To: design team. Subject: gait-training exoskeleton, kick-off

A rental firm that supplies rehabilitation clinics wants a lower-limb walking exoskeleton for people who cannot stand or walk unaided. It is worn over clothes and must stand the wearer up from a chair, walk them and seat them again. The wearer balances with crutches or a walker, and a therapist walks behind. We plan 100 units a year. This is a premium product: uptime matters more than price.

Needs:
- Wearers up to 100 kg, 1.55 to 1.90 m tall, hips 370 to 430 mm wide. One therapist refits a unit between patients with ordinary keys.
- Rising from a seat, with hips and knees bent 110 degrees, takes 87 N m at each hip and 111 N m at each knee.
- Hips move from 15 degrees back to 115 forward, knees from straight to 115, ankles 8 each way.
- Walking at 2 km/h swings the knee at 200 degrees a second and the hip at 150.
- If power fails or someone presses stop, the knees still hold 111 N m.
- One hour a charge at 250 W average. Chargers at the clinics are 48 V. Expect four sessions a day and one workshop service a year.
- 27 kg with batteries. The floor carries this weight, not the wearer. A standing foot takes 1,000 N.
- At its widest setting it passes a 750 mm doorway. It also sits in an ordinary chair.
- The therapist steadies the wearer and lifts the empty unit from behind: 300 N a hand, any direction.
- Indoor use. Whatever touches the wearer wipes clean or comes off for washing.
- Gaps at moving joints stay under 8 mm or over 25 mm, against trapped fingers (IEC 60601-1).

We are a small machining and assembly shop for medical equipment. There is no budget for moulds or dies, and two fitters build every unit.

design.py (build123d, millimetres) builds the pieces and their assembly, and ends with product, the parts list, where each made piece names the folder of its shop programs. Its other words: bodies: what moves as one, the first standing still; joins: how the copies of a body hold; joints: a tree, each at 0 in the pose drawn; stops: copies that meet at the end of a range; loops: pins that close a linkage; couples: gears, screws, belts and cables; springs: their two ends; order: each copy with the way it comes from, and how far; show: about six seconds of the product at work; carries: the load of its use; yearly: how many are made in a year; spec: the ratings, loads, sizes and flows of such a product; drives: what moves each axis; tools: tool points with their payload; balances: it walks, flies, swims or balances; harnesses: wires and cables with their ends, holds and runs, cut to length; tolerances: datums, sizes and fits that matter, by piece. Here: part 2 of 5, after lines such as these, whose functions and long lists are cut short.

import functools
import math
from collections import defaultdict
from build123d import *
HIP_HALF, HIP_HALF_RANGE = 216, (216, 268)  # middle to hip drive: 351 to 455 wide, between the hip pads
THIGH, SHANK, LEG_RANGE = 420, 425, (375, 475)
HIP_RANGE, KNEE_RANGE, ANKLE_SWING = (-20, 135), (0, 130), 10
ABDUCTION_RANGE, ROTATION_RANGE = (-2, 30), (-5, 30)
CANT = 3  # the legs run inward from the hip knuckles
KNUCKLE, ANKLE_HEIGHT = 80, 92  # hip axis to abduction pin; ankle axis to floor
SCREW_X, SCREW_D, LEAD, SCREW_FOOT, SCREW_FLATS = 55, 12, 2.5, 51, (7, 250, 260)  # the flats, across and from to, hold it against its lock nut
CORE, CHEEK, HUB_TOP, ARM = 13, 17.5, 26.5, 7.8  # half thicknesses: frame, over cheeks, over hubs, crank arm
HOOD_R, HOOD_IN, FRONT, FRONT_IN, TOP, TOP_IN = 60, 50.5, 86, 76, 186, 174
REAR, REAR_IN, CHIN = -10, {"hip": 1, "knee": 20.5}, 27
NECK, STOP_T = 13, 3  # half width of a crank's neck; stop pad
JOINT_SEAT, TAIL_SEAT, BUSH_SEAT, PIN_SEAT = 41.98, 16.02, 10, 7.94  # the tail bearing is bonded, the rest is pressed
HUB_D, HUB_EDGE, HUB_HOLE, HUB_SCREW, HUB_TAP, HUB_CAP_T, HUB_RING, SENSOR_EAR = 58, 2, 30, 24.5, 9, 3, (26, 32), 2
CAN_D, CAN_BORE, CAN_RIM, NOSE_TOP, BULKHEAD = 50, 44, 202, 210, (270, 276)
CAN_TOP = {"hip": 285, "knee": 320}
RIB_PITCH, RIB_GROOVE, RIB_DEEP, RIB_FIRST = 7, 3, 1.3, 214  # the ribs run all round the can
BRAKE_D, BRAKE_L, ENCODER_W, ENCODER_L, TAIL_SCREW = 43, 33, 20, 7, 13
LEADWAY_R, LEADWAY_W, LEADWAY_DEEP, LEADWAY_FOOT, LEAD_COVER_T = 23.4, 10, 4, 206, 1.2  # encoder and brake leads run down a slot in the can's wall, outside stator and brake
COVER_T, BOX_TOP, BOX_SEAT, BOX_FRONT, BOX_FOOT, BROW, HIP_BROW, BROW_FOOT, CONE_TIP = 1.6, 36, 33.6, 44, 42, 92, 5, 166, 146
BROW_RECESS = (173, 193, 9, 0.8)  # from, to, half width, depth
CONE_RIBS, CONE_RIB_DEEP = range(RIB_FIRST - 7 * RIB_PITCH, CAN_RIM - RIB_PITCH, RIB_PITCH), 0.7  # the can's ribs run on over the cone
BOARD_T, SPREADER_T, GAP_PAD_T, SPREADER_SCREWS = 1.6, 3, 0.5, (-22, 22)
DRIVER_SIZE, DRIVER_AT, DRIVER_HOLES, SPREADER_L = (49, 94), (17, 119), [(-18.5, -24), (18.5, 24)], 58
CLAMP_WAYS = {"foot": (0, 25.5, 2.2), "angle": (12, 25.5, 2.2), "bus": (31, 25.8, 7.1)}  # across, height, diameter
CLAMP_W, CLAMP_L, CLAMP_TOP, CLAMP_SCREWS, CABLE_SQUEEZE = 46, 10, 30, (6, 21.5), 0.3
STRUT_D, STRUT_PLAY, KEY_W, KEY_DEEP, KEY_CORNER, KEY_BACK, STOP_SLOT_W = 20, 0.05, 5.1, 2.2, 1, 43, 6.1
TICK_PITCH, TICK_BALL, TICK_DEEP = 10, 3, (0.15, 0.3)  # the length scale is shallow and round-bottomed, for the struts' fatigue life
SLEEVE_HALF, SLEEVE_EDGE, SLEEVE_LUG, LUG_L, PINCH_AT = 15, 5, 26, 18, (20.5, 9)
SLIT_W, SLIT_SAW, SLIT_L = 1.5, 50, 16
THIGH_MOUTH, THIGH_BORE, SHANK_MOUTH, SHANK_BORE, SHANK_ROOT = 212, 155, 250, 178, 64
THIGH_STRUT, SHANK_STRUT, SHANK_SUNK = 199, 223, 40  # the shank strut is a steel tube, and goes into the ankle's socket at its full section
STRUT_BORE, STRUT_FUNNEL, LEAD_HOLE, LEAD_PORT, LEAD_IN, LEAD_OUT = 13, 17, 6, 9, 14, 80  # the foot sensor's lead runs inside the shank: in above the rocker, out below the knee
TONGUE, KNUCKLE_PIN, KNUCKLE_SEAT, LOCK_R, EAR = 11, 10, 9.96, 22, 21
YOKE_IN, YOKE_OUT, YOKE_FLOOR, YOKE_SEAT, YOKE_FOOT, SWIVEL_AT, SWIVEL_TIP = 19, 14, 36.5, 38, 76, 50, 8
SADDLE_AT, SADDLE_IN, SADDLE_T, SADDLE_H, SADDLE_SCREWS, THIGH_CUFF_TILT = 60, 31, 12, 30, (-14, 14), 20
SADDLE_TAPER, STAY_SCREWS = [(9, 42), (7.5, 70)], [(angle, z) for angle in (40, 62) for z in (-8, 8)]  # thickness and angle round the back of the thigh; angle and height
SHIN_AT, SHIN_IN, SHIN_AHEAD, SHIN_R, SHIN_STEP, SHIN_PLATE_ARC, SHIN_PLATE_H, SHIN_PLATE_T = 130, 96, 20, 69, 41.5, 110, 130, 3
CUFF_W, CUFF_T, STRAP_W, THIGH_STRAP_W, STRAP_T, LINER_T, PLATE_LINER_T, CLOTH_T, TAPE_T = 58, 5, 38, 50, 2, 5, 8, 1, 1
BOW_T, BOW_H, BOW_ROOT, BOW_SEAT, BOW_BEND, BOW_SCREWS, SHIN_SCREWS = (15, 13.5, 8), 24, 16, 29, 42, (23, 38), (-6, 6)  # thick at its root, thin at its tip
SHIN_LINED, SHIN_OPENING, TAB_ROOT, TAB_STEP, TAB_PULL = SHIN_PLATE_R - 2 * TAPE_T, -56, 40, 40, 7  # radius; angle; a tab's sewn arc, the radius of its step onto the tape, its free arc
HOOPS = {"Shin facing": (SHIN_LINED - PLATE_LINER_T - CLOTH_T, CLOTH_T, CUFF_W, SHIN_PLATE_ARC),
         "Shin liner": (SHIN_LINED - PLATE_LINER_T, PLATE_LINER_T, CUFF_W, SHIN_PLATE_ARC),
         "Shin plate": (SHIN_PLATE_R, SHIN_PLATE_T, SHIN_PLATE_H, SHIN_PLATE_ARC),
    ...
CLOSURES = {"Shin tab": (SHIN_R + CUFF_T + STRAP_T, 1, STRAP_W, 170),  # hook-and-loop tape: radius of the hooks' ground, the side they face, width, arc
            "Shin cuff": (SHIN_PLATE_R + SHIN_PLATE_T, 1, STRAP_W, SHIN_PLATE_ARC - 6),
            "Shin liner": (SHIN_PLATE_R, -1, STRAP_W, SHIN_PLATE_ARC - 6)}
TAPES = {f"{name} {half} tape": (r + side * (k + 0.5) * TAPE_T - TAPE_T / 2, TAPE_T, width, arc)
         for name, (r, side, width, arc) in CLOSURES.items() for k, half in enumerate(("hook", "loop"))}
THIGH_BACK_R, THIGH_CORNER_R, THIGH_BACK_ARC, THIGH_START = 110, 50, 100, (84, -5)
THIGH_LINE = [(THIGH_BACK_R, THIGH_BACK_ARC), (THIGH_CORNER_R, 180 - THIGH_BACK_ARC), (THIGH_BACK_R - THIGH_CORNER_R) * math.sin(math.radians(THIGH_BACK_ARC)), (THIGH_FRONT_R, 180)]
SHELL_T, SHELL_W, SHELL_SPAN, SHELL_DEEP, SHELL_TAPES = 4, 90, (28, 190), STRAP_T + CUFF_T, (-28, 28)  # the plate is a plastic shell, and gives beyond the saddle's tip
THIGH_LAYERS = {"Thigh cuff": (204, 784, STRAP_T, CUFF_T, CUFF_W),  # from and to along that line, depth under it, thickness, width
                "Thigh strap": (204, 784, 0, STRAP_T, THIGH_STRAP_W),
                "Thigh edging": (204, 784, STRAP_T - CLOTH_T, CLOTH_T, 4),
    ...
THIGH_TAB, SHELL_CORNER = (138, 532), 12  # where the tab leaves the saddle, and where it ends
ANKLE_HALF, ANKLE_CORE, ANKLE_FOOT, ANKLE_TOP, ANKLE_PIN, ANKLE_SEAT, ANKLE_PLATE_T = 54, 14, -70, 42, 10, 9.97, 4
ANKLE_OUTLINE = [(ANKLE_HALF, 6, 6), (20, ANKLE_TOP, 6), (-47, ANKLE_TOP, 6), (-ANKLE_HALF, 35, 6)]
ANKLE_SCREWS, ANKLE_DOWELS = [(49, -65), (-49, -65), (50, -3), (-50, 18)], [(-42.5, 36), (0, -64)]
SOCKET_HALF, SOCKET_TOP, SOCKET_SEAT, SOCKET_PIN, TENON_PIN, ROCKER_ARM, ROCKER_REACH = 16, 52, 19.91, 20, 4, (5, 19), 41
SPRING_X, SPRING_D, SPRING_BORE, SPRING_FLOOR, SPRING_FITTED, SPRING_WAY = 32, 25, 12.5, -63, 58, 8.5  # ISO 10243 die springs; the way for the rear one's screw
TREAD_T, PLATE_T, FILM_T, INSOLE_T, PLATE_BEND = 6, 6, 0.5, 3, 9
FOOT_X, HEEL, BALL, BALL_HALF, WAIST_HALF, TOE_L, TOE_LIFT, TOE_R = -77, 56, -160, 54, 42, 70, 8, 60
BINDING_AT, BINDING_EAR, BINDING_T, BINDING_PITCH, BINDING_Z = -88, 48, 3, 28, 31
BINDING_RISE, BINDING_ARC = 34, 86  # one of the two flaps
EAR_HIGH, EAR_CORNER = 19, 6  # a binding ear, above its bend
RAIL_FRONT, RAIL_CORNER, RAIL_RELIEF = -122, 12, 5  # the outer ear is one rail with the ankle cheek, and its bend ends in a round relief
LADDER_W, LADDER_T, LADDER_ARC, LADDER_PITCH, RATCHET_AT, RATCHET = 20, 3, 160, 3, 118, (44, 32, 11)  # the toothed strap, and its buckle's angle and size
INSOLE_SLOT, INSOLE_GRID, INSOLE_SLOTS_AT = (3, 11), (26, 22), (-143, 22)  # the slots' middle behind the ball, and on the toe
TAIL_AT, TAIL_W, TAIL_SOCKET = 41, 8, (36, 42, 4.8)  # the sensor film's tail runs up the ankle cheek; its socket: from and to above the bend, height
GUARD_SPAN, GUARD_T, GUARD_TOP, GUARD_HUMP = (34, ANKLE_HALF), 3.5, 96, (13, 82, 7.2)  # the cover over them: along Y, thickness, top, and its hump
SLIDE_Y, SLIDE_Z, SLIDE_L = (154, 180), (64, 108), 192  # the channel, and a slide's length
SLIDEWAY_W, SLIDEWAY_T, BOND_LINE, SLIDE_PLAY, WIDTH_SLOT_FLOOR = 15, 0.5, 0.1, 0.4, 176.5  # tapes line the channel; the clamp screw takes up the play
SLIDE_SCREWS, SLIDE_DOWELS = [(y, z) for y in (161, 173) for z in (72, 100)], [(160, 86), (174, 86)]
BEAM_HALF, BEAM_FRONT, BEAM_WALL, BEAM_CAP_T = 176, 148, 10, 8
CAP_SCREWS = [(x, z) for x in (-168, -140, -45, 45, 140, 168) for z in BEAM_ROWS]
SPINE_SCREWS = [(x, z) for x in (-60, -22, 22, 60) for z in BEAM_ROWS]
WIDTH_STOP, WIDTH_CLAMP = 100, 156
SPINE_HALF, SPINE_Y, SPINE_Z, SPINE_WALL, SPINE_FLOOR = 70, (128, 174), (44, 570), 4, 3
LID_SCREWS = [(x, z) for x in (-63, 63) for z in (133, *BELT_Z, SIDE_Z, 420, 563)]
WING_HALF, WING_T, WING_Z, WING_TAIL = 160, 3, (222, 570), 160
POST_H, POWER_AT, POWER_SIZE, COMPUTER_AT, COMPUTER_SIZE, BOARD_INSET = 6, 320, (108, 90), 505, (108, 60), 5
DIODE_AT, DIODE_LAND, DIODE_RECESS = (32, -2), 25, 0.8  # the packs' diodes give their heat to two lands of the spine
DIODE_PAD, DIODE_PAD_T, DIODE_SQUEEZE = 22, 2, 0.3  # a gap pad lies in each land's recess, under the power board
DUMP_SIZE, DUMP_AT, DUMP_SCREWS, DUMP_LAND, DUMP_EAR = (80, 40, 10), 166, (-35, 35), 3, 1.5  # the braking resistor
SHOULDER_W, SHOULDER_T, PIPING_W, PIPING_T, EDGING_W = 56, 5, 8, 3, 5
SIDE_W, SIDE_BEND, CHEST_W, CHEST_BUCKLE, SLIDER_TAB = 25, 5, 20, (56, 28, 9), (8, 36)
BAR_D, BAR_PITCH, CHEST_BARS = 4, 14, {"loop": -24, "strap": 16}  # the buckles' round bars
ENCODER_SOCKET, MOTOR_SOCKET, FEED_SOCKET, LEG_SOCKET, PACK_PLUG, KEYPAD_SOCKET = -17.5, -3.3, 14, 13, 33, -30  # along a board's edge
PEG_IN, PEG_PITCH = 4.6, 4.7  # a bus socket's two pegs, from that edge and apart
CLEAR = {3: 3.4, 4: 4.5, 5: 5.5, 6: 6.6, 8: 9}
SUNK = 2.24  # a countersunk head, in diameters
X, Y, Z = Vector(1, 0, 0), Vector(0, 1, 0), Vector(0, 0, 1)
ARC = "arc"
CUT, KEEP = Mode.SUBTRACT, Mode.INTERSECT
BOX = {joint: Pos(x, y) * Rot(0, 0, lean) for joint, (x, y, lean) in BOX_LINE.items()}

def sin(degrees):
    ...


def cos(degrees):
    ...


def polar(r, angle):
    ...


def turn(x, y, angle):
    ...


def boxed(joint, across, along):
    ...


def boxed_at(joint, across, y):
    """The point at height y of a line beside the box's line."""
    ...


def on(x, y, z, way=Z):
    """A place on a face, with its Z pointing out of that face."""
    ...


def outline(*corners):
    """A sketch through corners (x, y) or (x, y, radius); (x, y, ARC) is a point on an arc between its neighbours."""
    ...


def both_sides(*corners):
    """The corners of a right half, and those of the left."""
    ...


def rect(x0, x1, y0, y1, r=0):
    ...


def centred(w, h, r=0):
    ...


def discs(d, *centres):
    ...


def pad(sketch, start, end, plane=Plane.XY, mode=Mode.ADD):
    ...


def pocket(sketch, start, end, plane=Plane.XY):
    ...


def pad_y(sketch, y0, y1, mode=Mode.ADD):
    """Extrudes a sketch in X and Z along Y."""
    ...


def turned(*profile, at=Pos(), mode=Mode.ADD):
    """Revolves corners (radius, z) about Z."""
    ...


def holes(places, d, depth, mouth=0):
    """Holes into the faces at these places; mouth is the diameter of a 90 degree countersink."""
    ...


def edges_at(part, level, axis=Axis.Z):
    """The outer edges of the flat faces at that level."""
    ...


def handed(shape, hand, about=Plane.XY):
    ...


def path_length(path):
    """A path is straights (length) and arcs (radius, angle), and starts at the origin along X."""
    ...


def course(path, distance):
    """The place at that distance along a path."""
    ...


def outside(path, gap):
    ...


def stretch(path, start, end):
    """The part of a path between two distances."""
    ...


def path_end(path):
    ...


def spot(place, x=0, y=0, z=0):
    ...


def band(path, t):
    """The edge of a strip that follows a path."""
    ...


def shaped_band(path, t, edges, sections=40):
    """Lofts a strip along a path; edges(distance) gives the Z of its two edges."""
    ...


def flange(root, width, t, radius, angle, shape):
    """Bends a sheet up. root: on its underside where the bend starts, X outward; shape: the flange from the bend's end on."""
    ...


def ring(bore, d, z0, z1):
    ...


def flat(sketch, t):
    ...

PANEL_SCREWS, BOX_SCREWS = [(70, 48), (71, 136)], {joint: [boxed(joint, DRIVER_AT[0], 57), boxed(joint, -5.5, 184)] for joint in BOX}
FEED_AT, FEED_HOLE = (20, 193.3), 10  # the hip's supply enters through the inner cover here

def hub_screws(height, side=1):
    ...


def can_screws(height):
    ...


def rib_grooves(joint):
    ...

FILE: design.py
def make_motor_can(joint):
    with BuildPart() as part:
        r, bore, top, seat = CAN_D / 2, CAN_BORE / 2, CAN_TOP[joint], TAIL_SEAT / 2
        ribs = [p for z in rib_grooves(joint) for p in ((r, z), (r - RIB_DEEP, z), (r - RIB_DEEP, z + RIB_GROOVE), (r, z + RIB_GROOVE))]
        turned((bore, CAN_RIM + 0.4), (bore + 0.4, CAN_RIM), (r, CAN_RIM), *ribs, (r, top), (bore, top), (bore, BULKHEAD[1]), (seat + 0.4, BULKHEAD[1]),
               (seat, BULKHEAD[1] - 0.4), (seat, BULKHEAD[0]), (bore, BULKHEAD[0]))
        pocket(rect(-LEADWAY_W / 2, LEADWAY_W / 2, LEADWAY_FOOT, top + LEADWAY_W, LEADWAY_W / 2), -r, LEADWAY_DEEP - r, Plane.YZ)
        holes([on(0, side * TAIL_SCREW, BULKHEAD[1]) for side in (1, -1)], 3, 6)
        holes([p * Pos(0, 0, 0.3) for p in can_screws(CAN_RIM + 4.5) + can_screws(top - 4.5)], CLEAR[3], 3.5, SUNK * 3 + 0.6)
    return part.part


def make_lead_cover(joint):
    """Shuts the can's lead way."""
    with BuildPart() as part:
        r, half, top = CAN_D / 2, LEADWAY_W / 2, CAN_TOP[joint]
        turned((r, CAN_RIM), (r + LEAD_COVER_T, CAN_RIM), (r + LEAD_COVER_T, top), (r, top))
        pad(rect(-CAN_D, 0, -half - 3, half + 3), CAN_RIM, top, mode=KEEP)
        for side in (1, -1):
            pad(rect(-r, 2.5 - r, side * (half - 1.2), side * (half - 0.1)), LEADWAY_FOOT + half, top)
    return part.part


def make_can_cap():
    with BuildPart() as part:
        r, spigot = CAN_D / 2, CAN_BORE / 2 - 0.1
        turned((17, -8.5), (spigot - 0.5, -8.5), (spigot, -8), (spigot, 0), (r, 0), (r, 5, 4), (0, 5), (0, 2.5), (17, 2.5))
        pocket(rect(-r, -12, -7, 7), -8.5, 0)
        holes(can_screws(-4.5), 4, 7.1)  # for heat-set inserts
        holes(can_screws(-4.5), CLEAR[3], 8.5)
    return part.part


def make_brake():
    with BuildPart() as part:
        pad(discs(BRAKE_D), 0, BRAKE_L)
        pocket(discs(16.4), 0, BRAKE_L)
        holes([on(0, side * TAIL_SCREW, BRAKE_L) for side in (1, -1)], CLEAR[3], BRAKE_L)
    return part.part


def make_motor_encoder():
    with BuildPart() as part:
        pad(centred(ENCODER_W, 2 * TAIL_SCREW + 6, ENCODER_W / 2), 0, ENCODER_L)
        pocket(discs(9), 0, 4)
        holes([on(0, side * TAIL_SCREW, ENCODER_L) for side in (1, -1)], CLEAR[3], ENCODER_L)
    return part.part


HUB_SPIGOT = [(0, -1.2), (HUB_HOLE / 2 - 0.45, -1.2), (HUB_HOLE / 2 - 0.05, -0.8), (HUB_HOLE / 2 - 0.05, 0)]


def make_hub_cap():
    with BuildPart() as part:
        turned(*HUB_SPIGOT, (HUB_D / 2, 0), (HUB_D / 2, HUB_CAP_T, 0.8), (0, HUB_CAP_T))
        add(ring(*HUB_RING, HUB_CAP_T - 1, HUB_CAP_T), mode=CUT)
        holes(hub_screws(HUB_CAP_T), CLEAR[3], HUB_CAP_T, SUNK * 3)
    return part.part


def make_joint_encoder():
    """Its spigot centres it; the screws through its two ears set the joint's zero."""
    with BuildPart() as part:
        turned(*HUB_SPIGOT, (HUB_HOLE / 2 + 1.45, 0), (HUB_HOLE / 2 + 1.45, 4, 1.5), (0, 4))
        pad(centred(2 * HUB_SCREW + 8, 12, 4), 0, SENSOR_EAR)
        holes(hub_screws(SENSOR_EAR), 3.2, SENSOR_EAR)
    return part.part


def board_outline(size, screws, sockets=()):
    """sockets: place along the edge, and the edge's side."""
    with BuildSketch() as sketch:
        RectangleRounded(*size, 2)
        add(discs(3.2, *screws), mode=CUT)
        for x, side in sockets:
            add(discs(3, *((x + end * PEG_PITCH / 2, side * (size[1] / 2 - PEG_IN)) for end in (1, -1))), mode=CUT)
    return sketch.sketch


def make_driver_board():
    return flat(board_outline(DRIVER_SIZE, DRIVER_HOLES, [(FEED_SOCKET, 1), (CLAMP_WAYS["bus"][0] - DRIVER_AT[0], -1)]), BOARD_T)


def spreader_outline():
    return centred(DRIVER_SIZE[0], SPREADER_L, 2)


def make_heat_spreader():  # it is screwed to the cheek, and carries the board
    with BuildPart() as part:
        pad(spreader_outline(), 0, SPREADER_T)
        holes([on(*p, SPREADER_T) for p in DRIVER_HOLES], 3, SPREADER_T)
        holes([on(0, y, SPREADER_T) for y in SPREADER_SCREWS], CLEAR[3], SPREADER_T, SUNK * 3)
    return part.part


def make_gap_pad():
    return flat(board_outline((DRIVER_SIZE[0], SPREADER_L), DRIVER_HOLES), GAP_PAD_T)


def make_cable_clamp():
    with BuildPart() as part:
        high = CLAMP_TOP - CHEEK
        pad(centred(CLAMP_W, CLAMP_L, 1), 0, high)
        for across, z, d in CLAMP_WAYS.values():
            x = across - DRIVER_AT[0]
            holes([on(x, CLAMP_L / 2, z - CHEEK, Y)], d - CABLE_SQUEEZE, CLAMP_L)
            pocket(rect(x - 0.3 * d, x + 0.3 * d, -CLAMP_L, CLAMP_L), z - CHEEK, high)
        holes([on(f - DRIVER_AT[0], 0, high) for f in CLAMP_SCREWS], CLEAR[3], high)
    return part.part


MOTOR_PLACE = Pos(SCREW_X, 0, 0) * Rot(-90, 0, 0)


def shoulder_wall(joint, inset, y):
    """The covers' shoulder ends short of a knee's sleeve, and in a second brow at a hip."""
    return (HIP_BROW + 2 * inset, y) if joint == "hip" else boxed_at(joint, SLEEVE_HALF + 5 + inset, y)


def hollow_shoulder(joint):
    """Room for the motor's nose and the leads."""
    roof = CAN_RIM - COVER_T
    pocket(outline(shoulder_wall(joint, COVER_T, TOP), shoulder_wall(joint, COVER_T, roof), (FRONT, roof), (FRONT, TOP)), 0, CHEEK)
    pocket(discs(46.5), TOP - 0.2, CAN_RIM, Plane(MOTOR_PLACE))


@functools.cache
def cover_shell(joint):
    """Side panel with the cone that runs out of the can, and half of the shoulder and brow round the motor's nose."""
    face, (low, high, half, deep) = CHEEK + COVER_T, BROW_RECESS

    def cone(y, less=0):
        return min(CAN_D / 2, face - 0.5 + (CAN_D / 2 - face + 0.5) * (y - CONE_TIP) / (TOP - 2 - CONE_TIP)) - less, y

    with BuildPart() as part:
        pad(outline((*boxed(joint, REAR, BOX_FOOT), 3), (*boxed(joint, BOX_FRONT, BOX_FOOT), 4), (62, 18, 6), (FRONT, CHIN + 5, 6), (FRONT, TOP), boxed_at(joint, REAR, TOP)), CHEEK, face)
        pad(outline(shoulder_wall(joint, 0, TOP), (*shoulder_wall(joint, 0, CAN_RIM), 3), (BROW, CAN_RIM, 4), (BROW, BROW_FOOT, 1), (FRONT, BROW_FOOT), (FRONT, TOP)), 0, face)
        ribs = [p for y in CONE_RIBS for p in (cone(y), cone(y, CONE_RIB_DEEP), cone(y + RIB_GROOVE, CONE_RIB_DEEP), cone(y + RIB_GROOVE))]
        turned((0, CONE_TIP), *sorted([cone(CONE_TIP), *ribs, cone(TOP - 2), cone(CAN_RIM)], key=lambda p: p[1]), (0, CAN_RIM), at=MOTOR_PLACE * Rot(0, 0, 90))
        if joint == "hip":
            pad(outline((HIP_BROW, TOP), (HIP_BROW, BROW_FOOT, 1), boxed_at(joint, 0, BROW_FOOT), boxed_at(joint, 0, TOP)), 0, face)
            pocket(rect(low, high, -half, half, 2), HIP_BROW, HIP_BROW + deep, Plane.YZ)
        pocket(rect(low, high, -half, half, 2), BROW - deep, BROW, Plane.YZ)
        pocket(rect(-60, 120, 0, 220), -CAN_D, 0)
        pocket(outline(boxed_at(joint, REAR - 0.2, 0), (FRONT + 0.2, 0), (FRONT + 0.2, TOP + 0.2), boxed_at(joint, REAR - 0.2, TOP + 0.2)), 0, CHEEK)
        hollow_shoulder(joint)
        holes([on(*p, face) for p in PANEL_SCREWS], CLEAR[3], COVER_T)
    return part.part


def make_inner_cover(joint, hand=1):
    with BuildPart() as part:
        add(cover_shell(joint))
        holes([on(*p, CHEEK + COVER_T) for p in BOX_SCREWS[joint]], CLEAR[3], COVER_T)
        if joint == "hip":
            holes([on(*FEED_AT, CHEEK + COVER_T)], FEED_HOLE, COVER_T)
    return handed(part.part, hand)


def make_outer_cover(joint, hand=1):
    """Hips and knees alike carry their driver in a box on the outer cheek"""
    def box(inset, r):
        return outline((*boxed(joint, REAR + inset, BOX_FOOT + inset), r), (*boxed(joint, BOX_FRONT - inset, BOX_FOOT + inset), r),
                       (*boxed_at(joint, BOX_FRONT - inset, CAN_RIM - inset), r), (*boxed_at(joint, REAR + inset, CAN_RIM - inset), r))

    with BuildPart() as part:
        pad(box(0, 3), CORE + 0.3, BOX_TOP)
        fillet(edges_at(part, BOX_TOP), 2.5)
        pocket(rect(-60, FRONT, 0, TOP + 0.2), 0, CHEEK)
        add(cover_shell(joint))
        pocket(box(COVER_T, 1.4), CORE + 0.3 + COVER_T, BOX_TOP - COVER_T)
        hollow_shoulder(joint)
        half, screws = CLAMP_W / 2 + 0.3, BOX_SCREWS[joint]
        pocket(rect(DRIVER_AT[0] - half, DRIVER_AT[0] + half, BOX_FOOT - 2, BOX_FOOT + 5), CHEEK, CLAMP_TOP + 0.3, Plane(BOX[joint]))
        pad(discs(7, *screws), CHEEK, BOX_TOP - COVER_T)
        pad(discs(8.4, *screws), BOX_SEAT - 2.6, BOX_TOP - COVER_T)
        holes([on(*p, BOX_TOP) for p in screws], CLEAR[3], BOX_TOP - CHEEK)
        holes([on(*p, BOX_TOP) for p in screws], 6.2, BOX_TOP - BOX_SEAT)
    return handed(part.part, hand)


def make_grommet(bore):
    with BuildPart() as part:
        r = FEED_HOLE / 2
        turned((bore / 2, 2), (r + 1.5, 2, 1), (r + 1.5, 0), (r, 0), (r, -COVER_T), (r + 1.5, -COVER_T), (r + 0.5, -COVER_T - 1.5), (bore / 2, -COVER_T - 1.5))
    return part.part


# ================================================================ hip knuckle and struts
CLIP_FOOT, CLIP_HIGH, CLIP_LEAN = 3, 17, 35
YOKE_PINCH, YOKE_CLIP = (YOKE_OUT + 5, 9 - YOKE_FOOT), (-44, 9)
SWIVEL_MID = sum(ROTATION_RANGE) / 2
SWIVEL_FLAT = round(SWIVEL_TIP * cos(ROTATION_RANGE[1] - SWIVEL_MID) - 2.4 * sin(ROTATION_RANGE[1] - SWIVEL_MID), 1)
SADDLE_FACE, SADDLE_R, SWIVEL_SPOT_FACE = THIGH_START[0] + STRAP_T, THIGH_BACK_R + STRAP_T, 8
THIGH_CUFF = Pos(-SADDLE_IN, -SADDLE_AT) * Rot(0, 0, THIGH_CUFF_TILT) * Pos(-SADDLE_FACE, 0) * Rot(-90, 0, 0)  # on the yoke
SADDLE_HEADS, SADDLE_CENTRE = [on(SADDLE_FACE, y, 0, -X) for y in SADDLE_SCREWS], Pos(*THIGH_START) * Pos(-THIGH_BACK_R, 0)


def make_hip_yoke():
    """Z is the abduction pin, X points outward, Y up."""
    with BuildPart() as part:
        top, foot = (spot(THIGH_CUFF, SADDLE_FACE + SADDLE_T, 0, end * (SADDLE_H / 2 + 1.6))[:2] for end in (1, -1))  # the saddle's seat
        pad(outline((YOKE_OUT, 13, 12), (-YOKE_IN + 6, 13, 12), (-YOKE_IN, -12, 10), (-YOKE_IN, -28, 8.5), (*top, 3), (*foot, 8.5), (foot[0], -YOKE_FOOT, 2),
                    (YOKE_OUT + 12, -YOKE_FOOT, 3), (YOKE_OUT + 12, 16 - YOKE_FOOT, 4), (YOKE_OUT, 22 - YOKE_FOOT, 8.5)), -EAR, EAR)
        pocket(rect(-YOKE_FLOOR, 20, -NECK - 0.05, NECK + 0.05, 3.2), -SADDLE_IN, YOKE_OUT, Plane.YZ)
        for side in (1, -1):
            pocket(rect(-3, 45, -YOKE_FOOT - 10, -YOKE_FLOOR - 9, 8.5), side * SLEEVE_HALF, side * EAR)
        holes([on(0, 0, EAR)], KNUCKLE_SEAT, 2 * EAR, KNUCKLE_PIN + 0.8)
        a, b, w = CANT - ABDUCTION_RANGE[0], CANT - ABDUCTION_RANGE[1], 4.1  # the slot's ends are the stops
        pocket(outline(polar(LOCK_R + w, a), (*turn(w, -LOCK_R, a), ARC), polar(LOCK_R - w, a), (*polar(LOCK_R - w, (a + b) / 2), ARC),
                       polar(LOCK_R - w, b), (*turn(-w, -LOCK_R, b), ARC), polar(LOCK_R + w, b), (*polar(LOCK_R + w, (a + b) / 2), ARC)), -EAR, EAR)
        holes([on(0, -YOKE_FOOT, 0, -Y)], STRUT_D, YOKE_FOOT - YOKE_FLOOR + 0.5, STRUT_D + 1)
        pocket(rect(STRUT_D / 2 - 1, 30, -YOKE_FOOT, 0), -SLIT_W / 2, SLIT_W / 2)
        holes([on(*YOKE_PINCH, SLEEVE_HALF)], CLEAR[6], SLEEVE_HALF)
        holes([on(*YOKE_PINCH, SLEEVE_HALF)], 6, 2 * SLEEVE_HALF)
        holes([on(-YOKE_IN, -SWIVEL_AT, 0, -X)], 6, YOKE_IN - 8)
        holes([on(-SADDLE_IN, -SWIVEL_AT, 0, -X)], SWIVEL_SPOT_FACE, SADDLE_IN - YOKE_IN)
        holes([THIGH_CUFF * p * Pos(0, 0, -SADDLE_T) for p in SADDLE_HEADS], 6, 12)
        holes([on(YOKE_OUT, YOKE_CLIP[0], side * YOKE_CLIP[1], X) for side in (1, -1)], 3, 6.7)
    return part.part


def strut_ticks(first):
    """Height and depth of each; every fifth is longer."""
    return [(-first - k * TICK_PITCH, TICK_DEEP[k % 5 == 0]) for k in range((LEG_RANGE[1] - LEG_RANGE[0]) // TICK_PITCH + 1)]


def strut(length, keyway, ticks):
    """A strut from z = 0 down: X outward, Y to the back. keyway, ticks: where they begin."""
    r, travel = (STRUT_D - STRUT_PLAY) / 2, LEG_RANGE[1] - LEG_RANGE[0]
    with BuildPart() as slot:
        pad_y(rect(-KEY_W / 2, KEY_W / 2, -keyway - travel - KEY_W / 2, KEY_W / 2 - keyway, KEY_W / 2), STRUT_D / 2 - KEY_DEEP, STRUT_D)
        fillet(edges_at(slot, STRUT_D / 2 - KEY_DEEP, Axis.Y), KEY_CORNER)
    turned((0, 0), (r - 0.8, 0), (r, -0.8), (r, 0.8 - length), (r - 0.8, -length), (0, -length))
    add(slot.part, mode=CUT)
    pad_y(discs(TICK_BALL, *((r + TICK_BALL / 2 - deep, z) for z, deep in strut_ticks(ticks))), -r, r, CUT)


THIGH_SHOWN = LEG_RANGE[0] - KNUCKLE - YOKE_SEAT - THIGH_MOUTH  # strut's top to the sleeve's mouth, at the shortest
SHANK_HIDDEN = SHANK_STRUT + SOCKET_TOP + SHANK_MOUTH - LEG_RANGE[1]  # strut in the sleeve, at the longest
STRUT_PIN = on(STRUT_D / 2, 0, SOCKET_PIN - SOCKET_TOP - SHANK_STRUT, X)


def make_thigh_strut(hand=1):
    with BuildPart() as part:
        strut(THIGH_STRUT, THIGH_SHOWN + KEY_BACK, THIGH_SHOWN)
        z = YOKE_SEAT - SWIVEL_AT  # the swivel screw's tip meets this flat at both ends of the leg's rotation
        pocket(rect(-STRUT_D, -SWIVEL_FLAT, -STRUT_D, STRUT_D), z - STOP_SLOT_W / 2, z + STOP_SLOT_W / 2, Plane(Rot(0, 0, -SWIVEL_MID)))
    return handed(part.part, hand, Plane.YZ)


def make_shank_strut(hand=1):
    with BuildPart() as part:
        strut(SHANK_STRUT + SHANK_SUNK, SHANK_HIDDEN - KEY_BACK, SHANK_HIDDEN)
        holes([STRUT_PIN], TENON_PIN, STRUT_D)  # drilled with the ankle rocker, after pressing
        holes([on(0, 0, 0)], STRUT_BORE, SHANK_STRUT + SHANK_SUNK, STRUT_FUNNEL)
        holes([on(-STRUT_D / 2, 0, LEAD_IN - SHANK_STRUT, -X)], LEAD_HOLE, STRUT_D / 2)
    return handed(part.part, hand, Plane.YZ)


def make_lead_bush(bore, wall=CORE - STRUT_D / 2, hole=LEAD_PORT):
    with BuildPart() as part:
        r = hole / 2 - 0.05
        turned((bore / 2, 1.5), (r + 1.3, 1.5, 1), (r + 1.3, 0), (r, 0), (r, 0.5 - wall), (r - 0.5, -wall), (bore / 2, -wall))
    return part.part


def make_cable_clip(bore=CLAMP_WAYS["bus"][2]):
    """The cable runs along Y; the screw is at the origin."""
    with BuildPart() as part:
        r = bore / 2 + 2
        pad_y(outline((-4.5, 0), (YOKE_CLIP[1] + r, 0), (YOKE_CLIP[1] + r, CLIP_HIGH + r, r), (YOKE_CLIP[1] - r, CLIP_HIGH + r, r),
                      (YOKE_CLIP[1] - r, CLIP_FOOT), (-4.5, CLIP_FOOT)), -4, 4)
        holes([on(YOKE_CLIP[1], 4, CLIP_HIGH, Y)], bore - CABLE_SQUEEZE, 8)
        pocket(rect(YOKE_CLIP[1] - bore / 3, YOKE_CLIP[1] + bore / 3, -4, 4), CLIP_HIGH, CLIP_HIGH + r)
        holes([on(0, 0, CLIP_FOOT)], CLEAR[3], CLIP_FOOT)
    return part.part


# ================================================================ cuffs
def make_cuff_saddle():
    """The bow round the back of the thigh, through which the drives move it. X points to the yoke, Y to the back."""
    with BuildPart() as part:
        (middle_t, middle), (tip_t, tip), front = *SADDLE_TAPER, -EAR - 5

        def bow(angle, out=0, ahead=0):
            return spot(SADDLE_CENTRE * Rot(0, 0, angle), SADDLE_R + out, ahead)[:2]

        pad(outline(bow(math.degrees(math.asin((front - THIGH_START[1]) / SADDLE_R))), (SADDLE_FACE + SADDLE_T, front, 5), (SADDLE_FACE + SADDLE_T, EAR), (*bow(middle, middle_t), ARC),
                    bow(tip - 2, tip_t), (*bow(tip - 2, tip_t / 2, tip_t / 2), ARC), bow(tip - 2), (*bow(0), ARC)), -SADDLE_H / 2, SADDLE_H / 2)
        holes([p * Pos(0, 0, 4) for p in SADDLE_HEADS], CLEAR[6], SADDLE_T + 4, SUNK * 6 + 8)
        holes(stay_screws(SADDLE_R - 1), 4, SADDLE_T + 2)
    return part.part


def stay_screws(r):
    return [SADDLE_CENTRE * Rot(0, 0, angle) * on(r, 0, z, -X) for angle, z in STAY_SCREWS]


def hoop_path(name):
    inner, t, _, arc = (HOOPS | TAPES)[name]
    return [(inner + t / 2, arc)]


def hoop_holes(name):
    """Distance along the hoop, height and diameter."""
    (r, arc), = hoop_path(name)
    return [(path_length([(r, arc / 2)]), z, CLEAR[4]) for z in SHIN_SCREWS if name == "Shin plate"]


def make_band(path, t, width, eyes=()):
    with BuildPart() as part:
        pad(band(path, t), -width / 2, width / 2)
        for distance, z, d in eyes:
            holes([course(path, distance) * on(0, t, z, Y)], d, 2 * t)
    return part.part


def make_hoop(name):
    """A layer of a cuff. Cuffs and straps are open at one place, to take the leg; a tab closes them."""
    _, t, width, _ = (HOOPS | TAPES)[name]
    return make_band(hoop_path(name), t, width, hoop_holes(name))


def tab_step(ground):
    """A tab steps up from a strap of that radius onto the tapes: the step's path, and its angle."""
    low, high = ground + STRAP_T / 2, ground + STRAP_T / 2 + 2 * TAPE_T
    angle = math.degrees(math.acos((low - TAB_STEP) / (high - TAB_STEP)))
    return [(high - TAB_STEP) * sin(angle), (TAB_STEP, angle)], angle


def tab_path(name):
    """A tab is sewn on behind the opening, and lies on the tape in front of it.
    Thighs of 450 to 690 round and calves of 380 to 490: on the largest, more than 110 of the tapes still hold."""
    lift = STRAP_T / 2 + 2 * TAPE_T
    if name == "Thigh tab":
        (step, angle), (root, end) = tab_step(THIGH_BACK_R), THIGH_TAB
        return [*outside(stretch(THIGH_LINE, 0, root), STRAP_T / 2), *step, *outside(stretch(THIGH_LINE, root + path_length([(THIGH_BACK_R, angle)]), end), lift)]
    ground, _, _, arc = CLOSURES[name]
    return [(ground + STRAP_T / 2, TAB_ROOT), *tab_step(ground)[0], (ground + lift, arc + TAB_PULL)]


def thigh_path(name):
    start, end, deep, t, _ = THIGH_LAYERS[name]
    return outside(stretch(THIGH_LINE * 2, start, end), -deep - t / 2)


def on_thigh(distance, deep):
    return Pos(*THIGH_START) * Rot(0, 0, 90) * course(THIGH_LINE, distance) * Pos(0, deep)


def thigh_holes(name):
    start, _, deep, t, _ = THIGH_LAYERS[name]
    return [(path_length(outside([*stretch(THIGH_LINE, start, math.inf), (THIGH_BACK_R, angle)], -deep - t / 2)), z, CLEAR[4])
            for angle, z in STAY_SCREWS if name in ("Thigh cuff", "Thigh strap")]


def make_thigh_layer(name):
    return make_band(thigh_path(name), *THIGH_LAYERS[name][3:], thigh_holes(name))


SHELL_R, SHELL_SUNK = THIGH_BACK_R - SHELL_DEEP - SHELL_T, 0.2  # its face toward the thigh; the screws' heads lie that far under it
SHELL_HOLES = [on_thigh(SHELL_SPAN[0], SHELL_DEEP + SHELL_T / 2).inverse() * p for p in stay_screws(SHELL_R - SHELL_SUNK)]


def make_thigh_plate():
    path, half = thigh_path("Thigh plate"), SHELL_W / 2
    with BuildPart() as part:
        pad(band(path, SHELL_T), -half, half)
        for end, way in ((Pos(), 1), (path_end(path), -1)):
            for z in (1, -1):
                corner = outline((way * SHELL_CORNER, z * half), (0, z * half, SHELL_CORNER), (0, z * (half - SHELL_CORNER)), (-way * SHELL_CORNER, z * (half + SHELL_CORNER)))
                pocket(corner, -SHELL_T, SHELL_T, Plane(end * Plane.XZ.location))
        holes(SHELL_HOLES, CLEAR[4], 2 * SHELL_T, SUNK * 4 + 4 * SHELL_SUNK)
    return part.part


BOW_FRONT, BOW_TIP = BOW_SEAT + BOW_BEND, SHIN_IN + ARM + 10
BOW_HOLES, BOW_TAPS = [on(x - BOW_ROOT, -BOW_T[0], 0, -Y) for x in BOW_SCREWS], [on(BOW_FRONT, SHIN_IN + ARM, z, -X) for z in SHIN_SCREWS]


def make_shin_bow():
    """X points forward from its seat on the shank link, Y inward."""
    with BuildPart() as part:
        root, corner, tip = BOW_T
        pad(outline((0, -root, 2), (BOW_FRONT + corner, -root, BOW_BEND + 10), (BOW_FRONT + tip, BOW_TIP, 3), (BOW_FRONT, BOW_TIP), (BOW_FRONT, 0, BOW_BEND), (0, 0)), -BOW_H / 2, BOW_H / 2)
        holes(BOW_HOLES, CLEAR[6], root)
        holes(BOW_TAPS, 4, tip + 1)
    return part.part


def make_strap_ring(width, bow=0):
    """A loop for webbing: square, or a D with that bow."""
    with BuildPart() as part:
        half = width / 2
        for inset, mode in ((0, Mode.ADD), (3, CUT)):
            h, end = half + 3 - inset, (bow or 8) - inset
            pad(outline((inset - 8, -h, 4 - inset), (end, -h, h if bow else 4 - inset), (end, h, h if bow else 4 - inset), (inset - 8, h, 4 - inset)), 0, 3, mode=mode)
        fillet(part.edges().filter_by(Plane.XY), 1.2)
    return part.part


def make_buckle(length, width, high):
    with BuildPart() as part:
        pad(centred(length, width, 4), 0, high)
        fillet(edges_at(part, high), 2)
        pocket(centred(length / 4, width - 9, 2), high - 1.5, high)
    return part.part


BAR_Z, BIGHT_R, BIGHT_BACK, TAIL_LIFT = STRAP_T + BAR_D / 2, (BAR_D + STRAP_T) / 2, 50, STRAP_T + 0.2
BIGHT = [(BIGHT_R, 180 + BIGHT_BACK), (2 * BIGHT_R * cos(BIGHT_BACK) - TAIL_LIFT) / sin(BIGHT_BACK), (BIGHT_R, -BIGHT_BACK)]  # round a bar, and down onto the standing part


def doubled_back(run, tail):
    """Webbing that follows a run, goes round a buckle's bar, and lies back on itself for the length of its tail."""
    end = path_length(run) + path_end(BIGHT).position.X
    return [*run, *BIGHT, *((step[0], -step[1]) if isinstance(step, tuple) else step for step in reversed(outside(stretch(run, end - tail, end), TAIL_LIFT)))]


def buckle_bar(x, width, lip=0):
    """A bar for webbing along X. lip: the side on which a second bar pinches the tail, so that a pull locks it."""
    pad_y(discs(BAR_D, (x, BAR_Z)), -width / 2 - 2, width / 2 + 2)
    if lip:
        pad_y(rect(x + lip * 7, x + lip * 11.5, STRAP_T + TAIL_LIFT - 0.3, BAR_Z + 3, 0.8), -width / 2 - 2, width / 2 + 2)


def make_ladder_buckle():
    """The strap goes round the bar at X = 0, and the buckle's loop round the other."""
    with BuildPart() as part:
        for side in (1, -1):
            pad_y(rect(-BAR_PITCH - 5, 19, 0.5, BAR_Z + 3.5, 3), side * (SIDE_W / 2 + 0.7), side * (SIDE_W / 2 + 3.5))
        buckle_bar(-BAR_PITCH, SIDE_W)
        buckle_bar(0, SIDE_W, 1)
        pad(rect(10, 18, -SIDE_W / 2 - 2, SIDE_W / 2 + 2), BAR_Z + 1, BAR_Z + 2.5)  # lifting this slackens the strap
    return part.part


def make_piping_clip():
    """It grips the piping, which runs along X, and sets the chest strap's height; the strap is sewn to its tab."""
    with BuildPart() as part:
        half = CHEST_W / 2 + 2
        pad(centred(2 * half, 2 * SLIDER_TAB[0] - 1, 2), -PIPING_T, 2.5)
        fillet(edges_at(part, 2.5), 1.5)
        pad(rect(-half, half, 0, SLIDER_TAB[1], 3), -1.5, 0)
        pocket(centred(4 * half, PIPING_W - 0.4), -PIPING_T, 0)
    return part.part


def buckle_prongs(play):
    half = CHEST_BUCKLE[1] / 2
    return outline(*((-y, x) for x, y in both_sides((half - 3 + play, -8), (half - 3 + play, -play), (half + play, -play), (half + play, 3), (half - 5 + play, 12 + play))))


def make_chest_buckle():
    with BuildPart() as part:
        add(make_buckle(*CHEST_BUCKLE))
        pocket(rect(7, 40, -20, 20), 0, CHEST_BUCKLE[2])
        pocket(buckle_prongs(0.1), 1.5, 6.5)
        pocket(rect(-40, CHEST_BARS["loop"] + 6, -CHEST_W / 2 - 0.7, CHEST_W / 2 + 0.7), 0, CHEST_BUCKLE[2])
        buckle_bar(CHEST_BARS["loop"], CHEST_W)
    return part.part


def make_chest_buckle_tongue():
    with BuildPart() as part:
        add(make_buckle(*CHEST_BUCKLE))
        pocket(rect(-40, 7, -20, 20), 0, CHEST_BUCKLE[2])
        pocket(rect(CHEST_BARS["strap"] - 6, 40, -CHEST_W / 2 - 0.7, CHEST_W / 2 + 0.7), 0, CHEST_BUCKLE[2])
        buckle_bar(CHEST_BARS["strap"], CHEST_W, 1)
        pad(buckle_prongs(0), 1.6, 6.4)
        for side in (1, -1):
            pocket(rect(-13, 6, side * 2, side * 8), 1.6, 6.4)
    return part.part


# ================================================================ ankle and foot
def ankle_roof(x):
    """The face that carries the stop pad, on which the rocker's rear arm lands flat as the shank leans forward."""
    return x, (ROCKER_ARM[1] + STOP_T - x * sin(ANKLE_SWING)) / cos(ANKLE_SWING)

def make_ankle_frame():
    with BuildPart() as part:
        def stop(y):  # the rocker's socket leans back against this face
            return -(SOCKET_HALF + y * sin(ANKLE_SWING)) / cos(ANKLE_SWING), y

        wall, ridge = SPRING_X + SPRING_D / 2 + 1.5, SPRING_X - SPRING_D / 2 - 1.5
        nose = ((ROCKER_ARM[1] + STOP_T) * cos(ANKLE_SWING) + SOCKET_HALF * sin(ANKLE_SWING)) / cos(2 * ANKLE_SWING)
        floor = both_sides((wall, SPRING_FLOOR), (ridge, SPRING_FLOOR), (ridge, SPRING_FLOOR + 7, 1))
        pad(outline((-ANKLE_HALF, ANKLE_FOOT, 3), (ANKLE_HALF, ANKLE_FOOT, 3), (ANKLE_HALF, 3, 1), (wall, 3, 1), *floor, (*ankle_roof(-wall), 3.2),
                    stop(nose), stop(ANKLE_TOP), *ANKLE_OUTLINE[2:]), -ANKLE_CORE, ANKLE_CORE)
        pocket(discs(7.5, *((side * x, SPRING_FLOOR + 2.6) for side in (1, -1) for x in (wall - 2.6, ridge + 2.6))), -ANKLE_CORE, ANKLE_CORE)  # the springs stand flat between these corners
        holes([on(*p, ANKLE_CORE) for p in ANKLE_SCREWS], 4, 2 * ANKLE_CORE)
        holes([on(*p, ANKLE_CORE) for p in ANKLE_DOWELS], 5, 2 * ANKLE_CORE)
        holes([on(-SPRING_X, ANKLE_TOP, 0, Y)], SPRING_WAY, ANKLE_TOP - ROCKER_ARM[1])
    return part.part


def make_ankle_stop_pad():
    with BuildPart() as part:
        pad(rect(-ROCKER_REACH - 2, -26, 1 - ANKLE_CORE, ANKLE_CORE - 1, 1), 0, STOP_T)
        pocket(rect(-50, -31, -SPRING_WAY / 2, SPRING_WAY / 2, 4), 0, STOP_T)
    return part.part


def ankle_plate_outline():
    return outline((-ANKLE_HALF, ANKLE_FOOT, 3), (ANKLE_HALF, ANKLE_FOOT, 3), *ANKLE_OUTLINE)


def make_ankle_plate():
    with BuildPart() as part:
        pad(ankle_plate_outline(), 0, ANKLE_PLATE_T)
        holes([on(*p, ANKLE_PLATE_T) for p in ANKLE_SCREWS], CLEAR[4], ANKLE_PLATE_T)
        holes([on(*p, ANKLE_PLATE_T) for p in ANKLE_DOWELS], 5, ANKLE_PLATE_T)
        holes([on(0, 0, ANKLE_PLATE_T)], ANKLE_SEAT, ANKLE_PLATE_T)
    return part.part


ROCKER_HALF = ANKLE_CORE - 0.2
ROCKER_PIN = on(0, SOCKET_PIN, ROCKER_HALF)


def make_ankle_rocker():
    with BuildPart() as part:
        half, (low, high) = ROCKER_HALF, ROCKER_ARM
        pad(outline(*both_sides((9, -12, 6), (SOCKET_HALF, -3, 6), (SOCKET_HALF, low, 4.5), (ROCKER_REACH, low, 2), (ROCKER_REACH, high, 2), (SOCKET_HALF, high, 4.5), (SOCKET_HALF, SOCKET_TOP, 3))), -half, half)
        holes([on(0, 0, half)], ANKLE_PIN + 2, 2 * half, ANKLE_PIN + 2.8)
        holes([on(0, SOCKET_TOP, 0, Y)], SOCKET_SEAT, SHANK_SUNK, STRUT_D + 1)  # the strut is pressed down to this floor, with its keyway in the fixture's key
        holes([ROCKER_PIN], TENON_PIN, 2 * half)  # drilled through both after pressing
        holes([on(side * SPRING_X, high, 0, Y) for side in (1, -1)], 8, high - low)
    return part.part


SEAT_CUP, SEAT_T, SEAT_SPIGOT = 8.6, 3, SPRING_BORE - 0.3


def make_spring_seat():  # the screw's tip turns and rocks in its cup
    with BuildPart() as part:
        r, spigot = SPRING_D / 2 - 1, SEAT_SPIGOT / 2
        turned((0, 0), (SEAT_CUP / 2, 0), (SEAT_CUP / 2, SEAT_T), (r, SEAT_T), (r, 0), (spigot, 0), (spigot, -4.5), (spigot - 0.5, -5), (0, -5))
    return part.part


def make_thumb_screw(d, length, head, high):
    with BuildPart() as part:
        turned((0, -length), (d / 2, -length), (d / 2, 0), (0.8 * d, 0), (0.8 * d, high / 2), (head / 2, high / 2, 1), (head / 2, high, 2), (0, high))
        pocket(discs(2.4, *(polar(head / 2 + 0.4, 30 * k + 15) for k in range(12))), high / 2, high)
    return part.part


FORWARD = Plane((0, 0, 0), x_dir=-Y, z_dir=-X).location  # a side view with X forward and Y up
BACKWARD = Plane((0, 0, 0), x_dir=Y, z_dir=X).location
ANKLE_ON_FOOT = Pos(0, 0, ANKLE_HEIGHT) * Rot(0, CANT, 0) * FORWARD
SOLE_CORNERS = [(FOOT_X + x, *rest) for x, *rest in both_sides((BALL_HALF, BALL), (BALL_HALF, BALL + 14, 50), (WAIST_HALF - 3, BINDING_AT - 32, 30), (WAIST_HALF - 3, HEEL, 32))]
TOE_CORNERS = [(0, -BALL_HALF), (TOE_L, -BALL_HALF, 46), (TOE_L, BALL_HALF, 61), (0, BALL_HALF)]


def toe(z, t):
    """The bend that lifts the toe of a layer of the sole; all layers bend about one axis."""
    return Pos(FOOT_X, BALL, z) * Rot(0, 0, -90), 2 * BALL_HALF, t, TOE_R + TREAD_T + PLATE_T - z - t, TOE_LIFT, outline(*TOE_CORNERS)


def sole_layer(z, t, hand):
    with BuildPart() as part:
        pad(outline(*SOLE_CORNERS), z, z + t)
        flange(*toe(z, t))
    return handed(part.part, hand, Plane.YZ)


def make_tread(hand=1):
    return sole_layer(0, TREAD_T, hand)


def insole_layout():
    """The left insole's flat part and its toe, each with six slots."""
    def slotted(shape, x, y, angle):
        with BuildSketch() as sketch:
            add(shape)
            with Locations(Pos(x, y) * Rot(0, 0, angle)), GridLocations(*INSOLE_GRID, 3, 2):
                RectangleRounded(*INSOLE_SLOT, 1, mode=CUT)
        return sketch.sketch

    *bend, tip = toe(TREAD_T + PLATE_T + FILM_T, INSOLE_T)
    return slotted(outline(*SOLE_CORNERS), FOOT_X, INSOLE_SLOTS_AT[0], 0), [(*bend, slotted(tip, INSOLE_SLOTS_AT[1], 0, 90))]


def make_insole(hand=1):
    with BuildPart() as part:
        middle, (bend,) = insole_layout()
        pad(middle, TREAD_T + PLATE_T + FILM_T, TREAD_T + PLATE_T + FILM_T + INSOLE_T)
        flange(*bend)
    return handed(part.part, hand, Plane.YZ)


CHEEK_ROOT = (-ANKLE_CORE - PLATE_BEND - PLATE_T - (ANKLE_HEIGHT - TREAD_T - PLATE_T - PLATE_BEND) * sin(CANT)) / cos(CANT)  # where the footplate bends up to the ankle
SOLE_EDGE = FOOT_X + WAIST_HALF - 3
EAR_ROOT, BEND_Z = 2 * FOOT_X - SOLE_EDGE, TREAD_T + PLATE_T + PLATE_BEND  # where it bends up to the inner ear; the height of both bends' axes
INSIDE_CHEEK = Plane(Pos(CHEEK_ROOT, 0, TREAD_T + PLATE_T + PLATE_BEND) * Rot(0, CANT - 90, 0) * Pos(0, 0, -PLATE_BEND))  # X runs up it from the bend's end


def up_the_cheek(start, t, top):
    """The edge of a layer that follows the footplate from X = start round its bend."""
    return Pos(start, TREAD_T + PLATE_T + t / 2) * band([CHEEK_ROOT - start, (PLATE_BEND - t / 2, 90 - CANT), top], t)


def make_foot_sensor(hand=1):
    with BuildPart() as part:
        low, high, thick = TAIL_SOCKET
        add(sole_layer(TREAD_T + PLATE_T, FILM_T, 1))
        pad_y(up_the_cheek(SOLE_EDGE - 18, FILM_T, high), TAIL_AT - TAIL_W / 2, TAIL_AT + TAIL_W / 2)
        pad(rect(low, high, TAIL_AT - TAIL_W / 2, TAIL_AT + TAIL_W / 2), 0, thick, INSIDE_CHEEK)
    return handed(part.part, hand, Plane.YZ)


def make_sensor_cover(hand=1):
    """Keeps the shoe off the film's tail and its plug, and grips the lead."""
    with BuildPart() as part:
        (low, high, thick), d, across = GUARD_HUMP, CLAMP_WAYS["foot"][2], Plane(INSIDE_CHEEK.location * Plane.XZ.location)
        pad_y(up_the_cheek(SOLE_EDGE, GUARD_T, GUARD_TOP), *GUARD_SPAN)
        pad(outline((low, GUARD_T), (high, GUARD_T), (high - 8, thick, 8), (low + 14, thick, 8)), -GUARD_SPAN[0], -GUARD_SPAN[1], across)
        pad_y(up_the_cheek(SOLE_EDGE, FILM_T + 0.3, TAIL_SOCKET[0]), TAIL_AT - TAIL_W / 2 - 1, TAIL_AT + TAIL_W / 2 + 1, CUT)
        pocket(rect(TAIL_SOCKET[0] - 6, high - 12, TAIL_AT - 5.5, TAIL_AT + 5.5, 1), 0, thick - COVER_T, INSIDE_CHEEK)
        pocket(rect(high - 12, GUARD_TOP, TAIL_AT - d / 2, TAIL_AT + d / 2), 0, d - CABLE_SQUEEZE, INSIDE_CHEEK)
        pocket(rect(high - 12, high, TAIL_AT - d, TAIL_AT + d), 0, d + 0.3, INSIDE_CHEEK)
        holes([ANKLE_ON_FOOT * on(x, y, ANKLE_CORE + PLATE_T + GUARD_T) for x, y in ANKLE_SCREWS if x < 0], CLEAR[4], GUARD_T)
    return handed(part.part, hand, Plane.YZ)


def footplate_layout():
    """The left footplate's flat middle, and its flanges: toe, inner binding ear, heel stop and ankle cheek.
    The cheek runs on into the outer ear, as a rail that carries the ankle's moment along the sole's waist."""
    x, z, half = CHEEK_ROOT, TREAD_T, BINDING_EAR / 2
    rise = (ANKLE_HEIGHT - BEND_Z) * cos(CANT) - x * sin(CANT)  # from the bend's end to the ankle axis
    y = (RAIL_FRONT + ANKLE_HALF) / 2
    rail = [(0, ANKLE_HALF, 0), (0, RAIL_FRONT, 0), (EAR_HIGH, RAIL_FRONT, RAIL_CORNER), (EAR_HIGH, -ANKLE_HALF, RAIL_CORNER), *((rise + v, -u, r) for u, v, r in ANKLE_OUTLINE)]
    ear = outline((0, -half), (EAR_HIGH, -half, EAR_CORNER), (EAR_HIGH, half, EAR_CORNER), (0, half))
    flanges = [toe(z, PLATE_T), (Pos(EAR_ROOT, BINDING_AT, z) * Rot(0, 0, 180), BINDING_EAR, PLATE_T, PLATE_BEND, 90 + CANT, ear),
               (Pos(FOOT_X, HEEL + 1, z) * Rot(0, 0, 90), 44, PLATE_T, PLATE_BEND, 90, outline((0, -22), (38, -22, 14), (38, 22, 14), (0, 22))),
               (Pos(x, y, z), ANKLE_HALF - RAIL_FRONT, PLATE_T, PLATE_BEND, 90 - CANT, outline(*((up, along - y, r) for up, along, r in rail)))]
    with BuildSketch() as middle:
        add(outline(*SOLE_CORNERS))
        add(rect(FOOT_X, x, RAIL_FRONT - RAIL_RELIEF, ANKLE_HALF))
        add(rect(FOOT_X - 22, FOOT_X + 22, 0, HEEL + 1))
        add(rect(x - RAIL_RELIEF - 1, 0, RAIL_FRONT - 2 * RAIL_RELIEF, RAIL_FRONT, RAIL_RELIEF), mode=CUT)
    return middle.sketch, flanges


HEEL_WINDOW = (13, 31, -13, 13, 7)
EAR_FACE = (CHEEK_ROOT - EAR_ROOT) / 2 * cos(CANT) + PLATE_BEND + PLATE_T


def between_ears(hand=1):
    """The binding's middle plane, which leans with the ankle cheek."""
    return Pos(hand * (CHEEK_ROOT + EAR_ROOT) / 2, BINDING_AT, BEND_Z) * Rot(0, hand * CANT, 0) * Pos(0, 0, -BEND_Z)


def binding_screws(face):
    return [on(side * face, end * BINDING_PITCH / 2, BINDING_Z, X * side) for side in (1, -1) for end in (1, -1)]


def make_footplate(hand=1):
    with BuildPart() as part:
        middle, flanges = footplate_layout()
        pad(middle, TREAD_T, TREAD_T + PLATE_T)
        for bend in flanges:
            flange(*bend)
        pocket(rect(*HEEL_WINDOW), 0, -20, Plane((FOOT_X, HEEL, TREAD_T + PLATE_T + PLATE_BEND), x_dir=Z, z_dir=-Y))
        holes([ANKLE_ON_FOOT * on(*p, ANKLE_CORE + PLATE_T) for p in ANKLE_SCREWS], CLEAR[4], PLATE_T)
        holes([ANKLE_ON_FOOT * on(*p, ANKLE_CORE + PLATE_T) for p in ANKLE_DOWELS], 5, PLATE_T)
        holes([ANKLE_ON_FOOT * on(0, 0, ANKLE_CORE + PLATE_T)], ANKLE_SEAT, PLATE_T)
        holes([between_ears() * p for p in binding_screws(EAR_FACE)], 4, PLATE_T)
    return handed(part.part, hand, Plane.YZ)


BINDING_FOOT, BINDING_PATH = 19, [BINDING_RISE, (EAR_FACE + BINDING_T / 2, BINDING_ARC)]
BINDING = Pos(EAR_FACE + BINDING_T / 2, 0, BINDING_FOOT) * Rot(90, 0, 0) * Rot(0, 0, 90)  # from its middle plane


def binding_edges(distance):
    half = 29 + 4 * cos(180 * distance / path_length(BINDING_PATH))
    return -half, half


def make_foot_binding():
    with BuildPart() as part:
        shaped_band(BINDING_PATH, BINDING_T, binding_edges, 20)
        holes([BINDING.inverse() * p for p in binding_screws(EAR_FACE + BINDING_T + 1)[:2]], CLEAR[4], BINDING_T + 2)
    return part.part


BINDING_EDGE_FROM = 22  # above the screws
BINDING_EDGE_PATH = outside(stretch(BINDING_PATH, BINDING_EDGE_FROM, math.inf), (BINDING_T + CLOTH_T) / 2)


def binding_trim(distance):
    edge = binding_edges(BINDING_EDGE_FROM + distance * (path_length(BINDING_PATH) - BINDING_EDGE_FROM) / path_length(BINDING_EDGE_PATH))[1]
    return edge - EDGING_W, edge


def make_binding_edging(hand=1):
    with BuildPart() as part:
        shaped_band(BINDING_EDGE_PATH, CLOTH_T, binding_trim, 20)
    return handed(part.part, hand)


INSTEP_R = BINDING_PATH[1][0] + BINDING_T / 2
INSTEP_PATH = [14, (INSTEP_R + LADDER_T / 2, LADDER_ARC)]


def make_instep_strap():
    """The ratchet's toothed strap."""
    with BuildPart() as part:
        pad(band(INSTEP_PATH, LADDER_T), -LADDER_W / 2, LADDER_W / 2)
        tooth = flat(outline((0, -LADDER_T), (0, 1 - LADDER_T / 2), (LADDER_PITCH - 0.6, -LADDER_T / 2), (LADDER_PITCH - 0.6, -LADDER_T)), LADDER_W - 4)
        with Locations(*(course(INSTEP_PATH, s) * Pos(0, 0, 2 - LADDER_W / 2) for s in range(75, int(path_length(INSTEP_PATH)) - 6, LADDER_PITCH))):
            add(tooth, mode=CUT)
    return part.part


def make_binding_buckle():
    with BuildPart() as part:
        length, width, high = RATCHET
        add(Pos(0, 0, -5) * make_buckle(length, width, high + 5))
        for side in (1, -1):
            pocket(rect(side * (length / 2 - 7), side * (length / 2 - 4), 3.5 - width / 2, width / 2 - 3.5), -5, high)
        pad_y(discs(2 * INSTEP_R, (0, -INSTEP_R)), -width, width, CUT)
        pad_y(discs(2 * (INSTEP_R + LADDER_T), (0, -INSTEP_R)), -LADDER_W / 2 - 0.2, LADDER_W / 2 + 0.2, CUT)
    return part.part


# ================================================================ torso
def make_pelvic_beam():
    with BuildPart() as part:
        pad_y(rect(-BEAM_HALF, BEAM_HALF, SLIDE_Z[0] - BEAM_WALL, SLIDE_Z[1] + BEAM_WALL, 3), BEAM_FRONT, SLIDE_Y[1])
        pocket(rect(*SLIDE_Y, *SLIDE_Z), -BEAM_HALF, BEAM_HALF, Plane.YZ)
        holes([on(x, SLIDE_Y[1], z, Y) for x, z in CAP_SCREWS], 5, 13)
        holes([on(x, BEAM_FRONT, z, -Y) for x, z in SPINE_SCREWS], 5, 14)
    return part.part


def beam_cap_outline():
    return rect(-BEAM_HALF, BEAM_HALF, SLIDE_Z[0] - BEAM_WALL - 2, SLIDE_Z[1] + BEAM_WALL + 2, 3)


def make_beam_cap():
    with BuildPart() as part:
        middle = sum(SLIDE_Z) / 2
        pad(beam_cap_outline(), 0, BEAM_CAP_T)
        holes([on(*p, BEAM_CAP_T) for p in CAP_SCREWS], CLEAR[5], BEAM_CAP_T)
        holes([on(side * WIDTH_STOP, middle, BEAM_CAP_T) for side in (1, -1)], 6, BEAM_CAP_T)
        holes([on(side * WIDTH_CLAMP, middle, BEAM_CAP_T) for side in (1, -1)], 8, BEAM_CAP_T)
    return part.part


SLIDE_FRONT, SLIDE_BACK = SLIDE_Y[0] + BOND_LINE + SLIDEWAY_T, SLIDE_Y[1] - BOND_LINE - SLIDEWAY_T - SLIDE_PLAY


def make_hip_slide():
    """Its outer end is at x = 0, and its middle at z = 0."""
    with BuildPart() as part:
        middle, half = sum(SLIDE_Z) / 2, (SLIDE_Z[1] - SLIDE_Z[0]) / 2 - BOND_LINE - SLIDEWAY_T - SLIDE_PLAY / 2
        pad_y(outline((0, half), (1 - SLIDE_L, half), (-SLIDE_L, half - 1), (-SLIDE_L, 1 - half), (1 - SLIDE_L, -half), (0, -half)), SLIDE_FRONT, SLIDE_BACK)
        near, far = (WIDTH_STOP + CORE - x for x in HIP_HALF_RANGE)
        r = STOP_SLOT_W / 2
        pad_y(rect(far - r, near + r, -r, r, r), WIDTH_SLOT_FLOOR, SLIDE_Y[1], CUT)
        pad_y(rect(8 - SLIDE_L, -26, 6 - half, half - 6, 8), SLIDE_Y[0], SLIDE_Y[1] - 8, CUT)
        holes([on(0, y, z - middle, X) for y, z in SLIDE_SCREWS], 6, 17)
        holes([on(0, y, z - middle, X) for y, z in SLIDE_DOWELS], 5, 10)
    return part.part


def board_screws(size):
    return [(a * (size[0] / 2 - BOARD_INSET), b * (size[1] / 2 - BOARD_INSET)) for a in (1, -1) for b in (1, -1)]


BOARD_Y, DUMP_Y = SPINE_Y[0] + SPINE_FLOOR + POST_H, SPINE_Y[0] + SPINE_FLOOR + DUMP_LAND
BOARD_POSTS = [(x, at + z) for at, size in ((POWER_AT, POWER_SIZE), (COMPUTER_AT, COMPUTER_SIZE)) for x, z in board_screws(size)]
DIODE_LANDS = [(side * DIODE_AT[0], BOARD_Y - DIODE_PAD_T + DIODE_SQUEEZE, POWER_AT + DIODE_AT[1]) for side in (1, -1)]
WING_SCREWS = [p for p in LID_SCREWS if p[1] > WING_TAIL]
STRAP_SCREW = WING_SCREWS[-1]  # the top pair also holds the shoulder straps
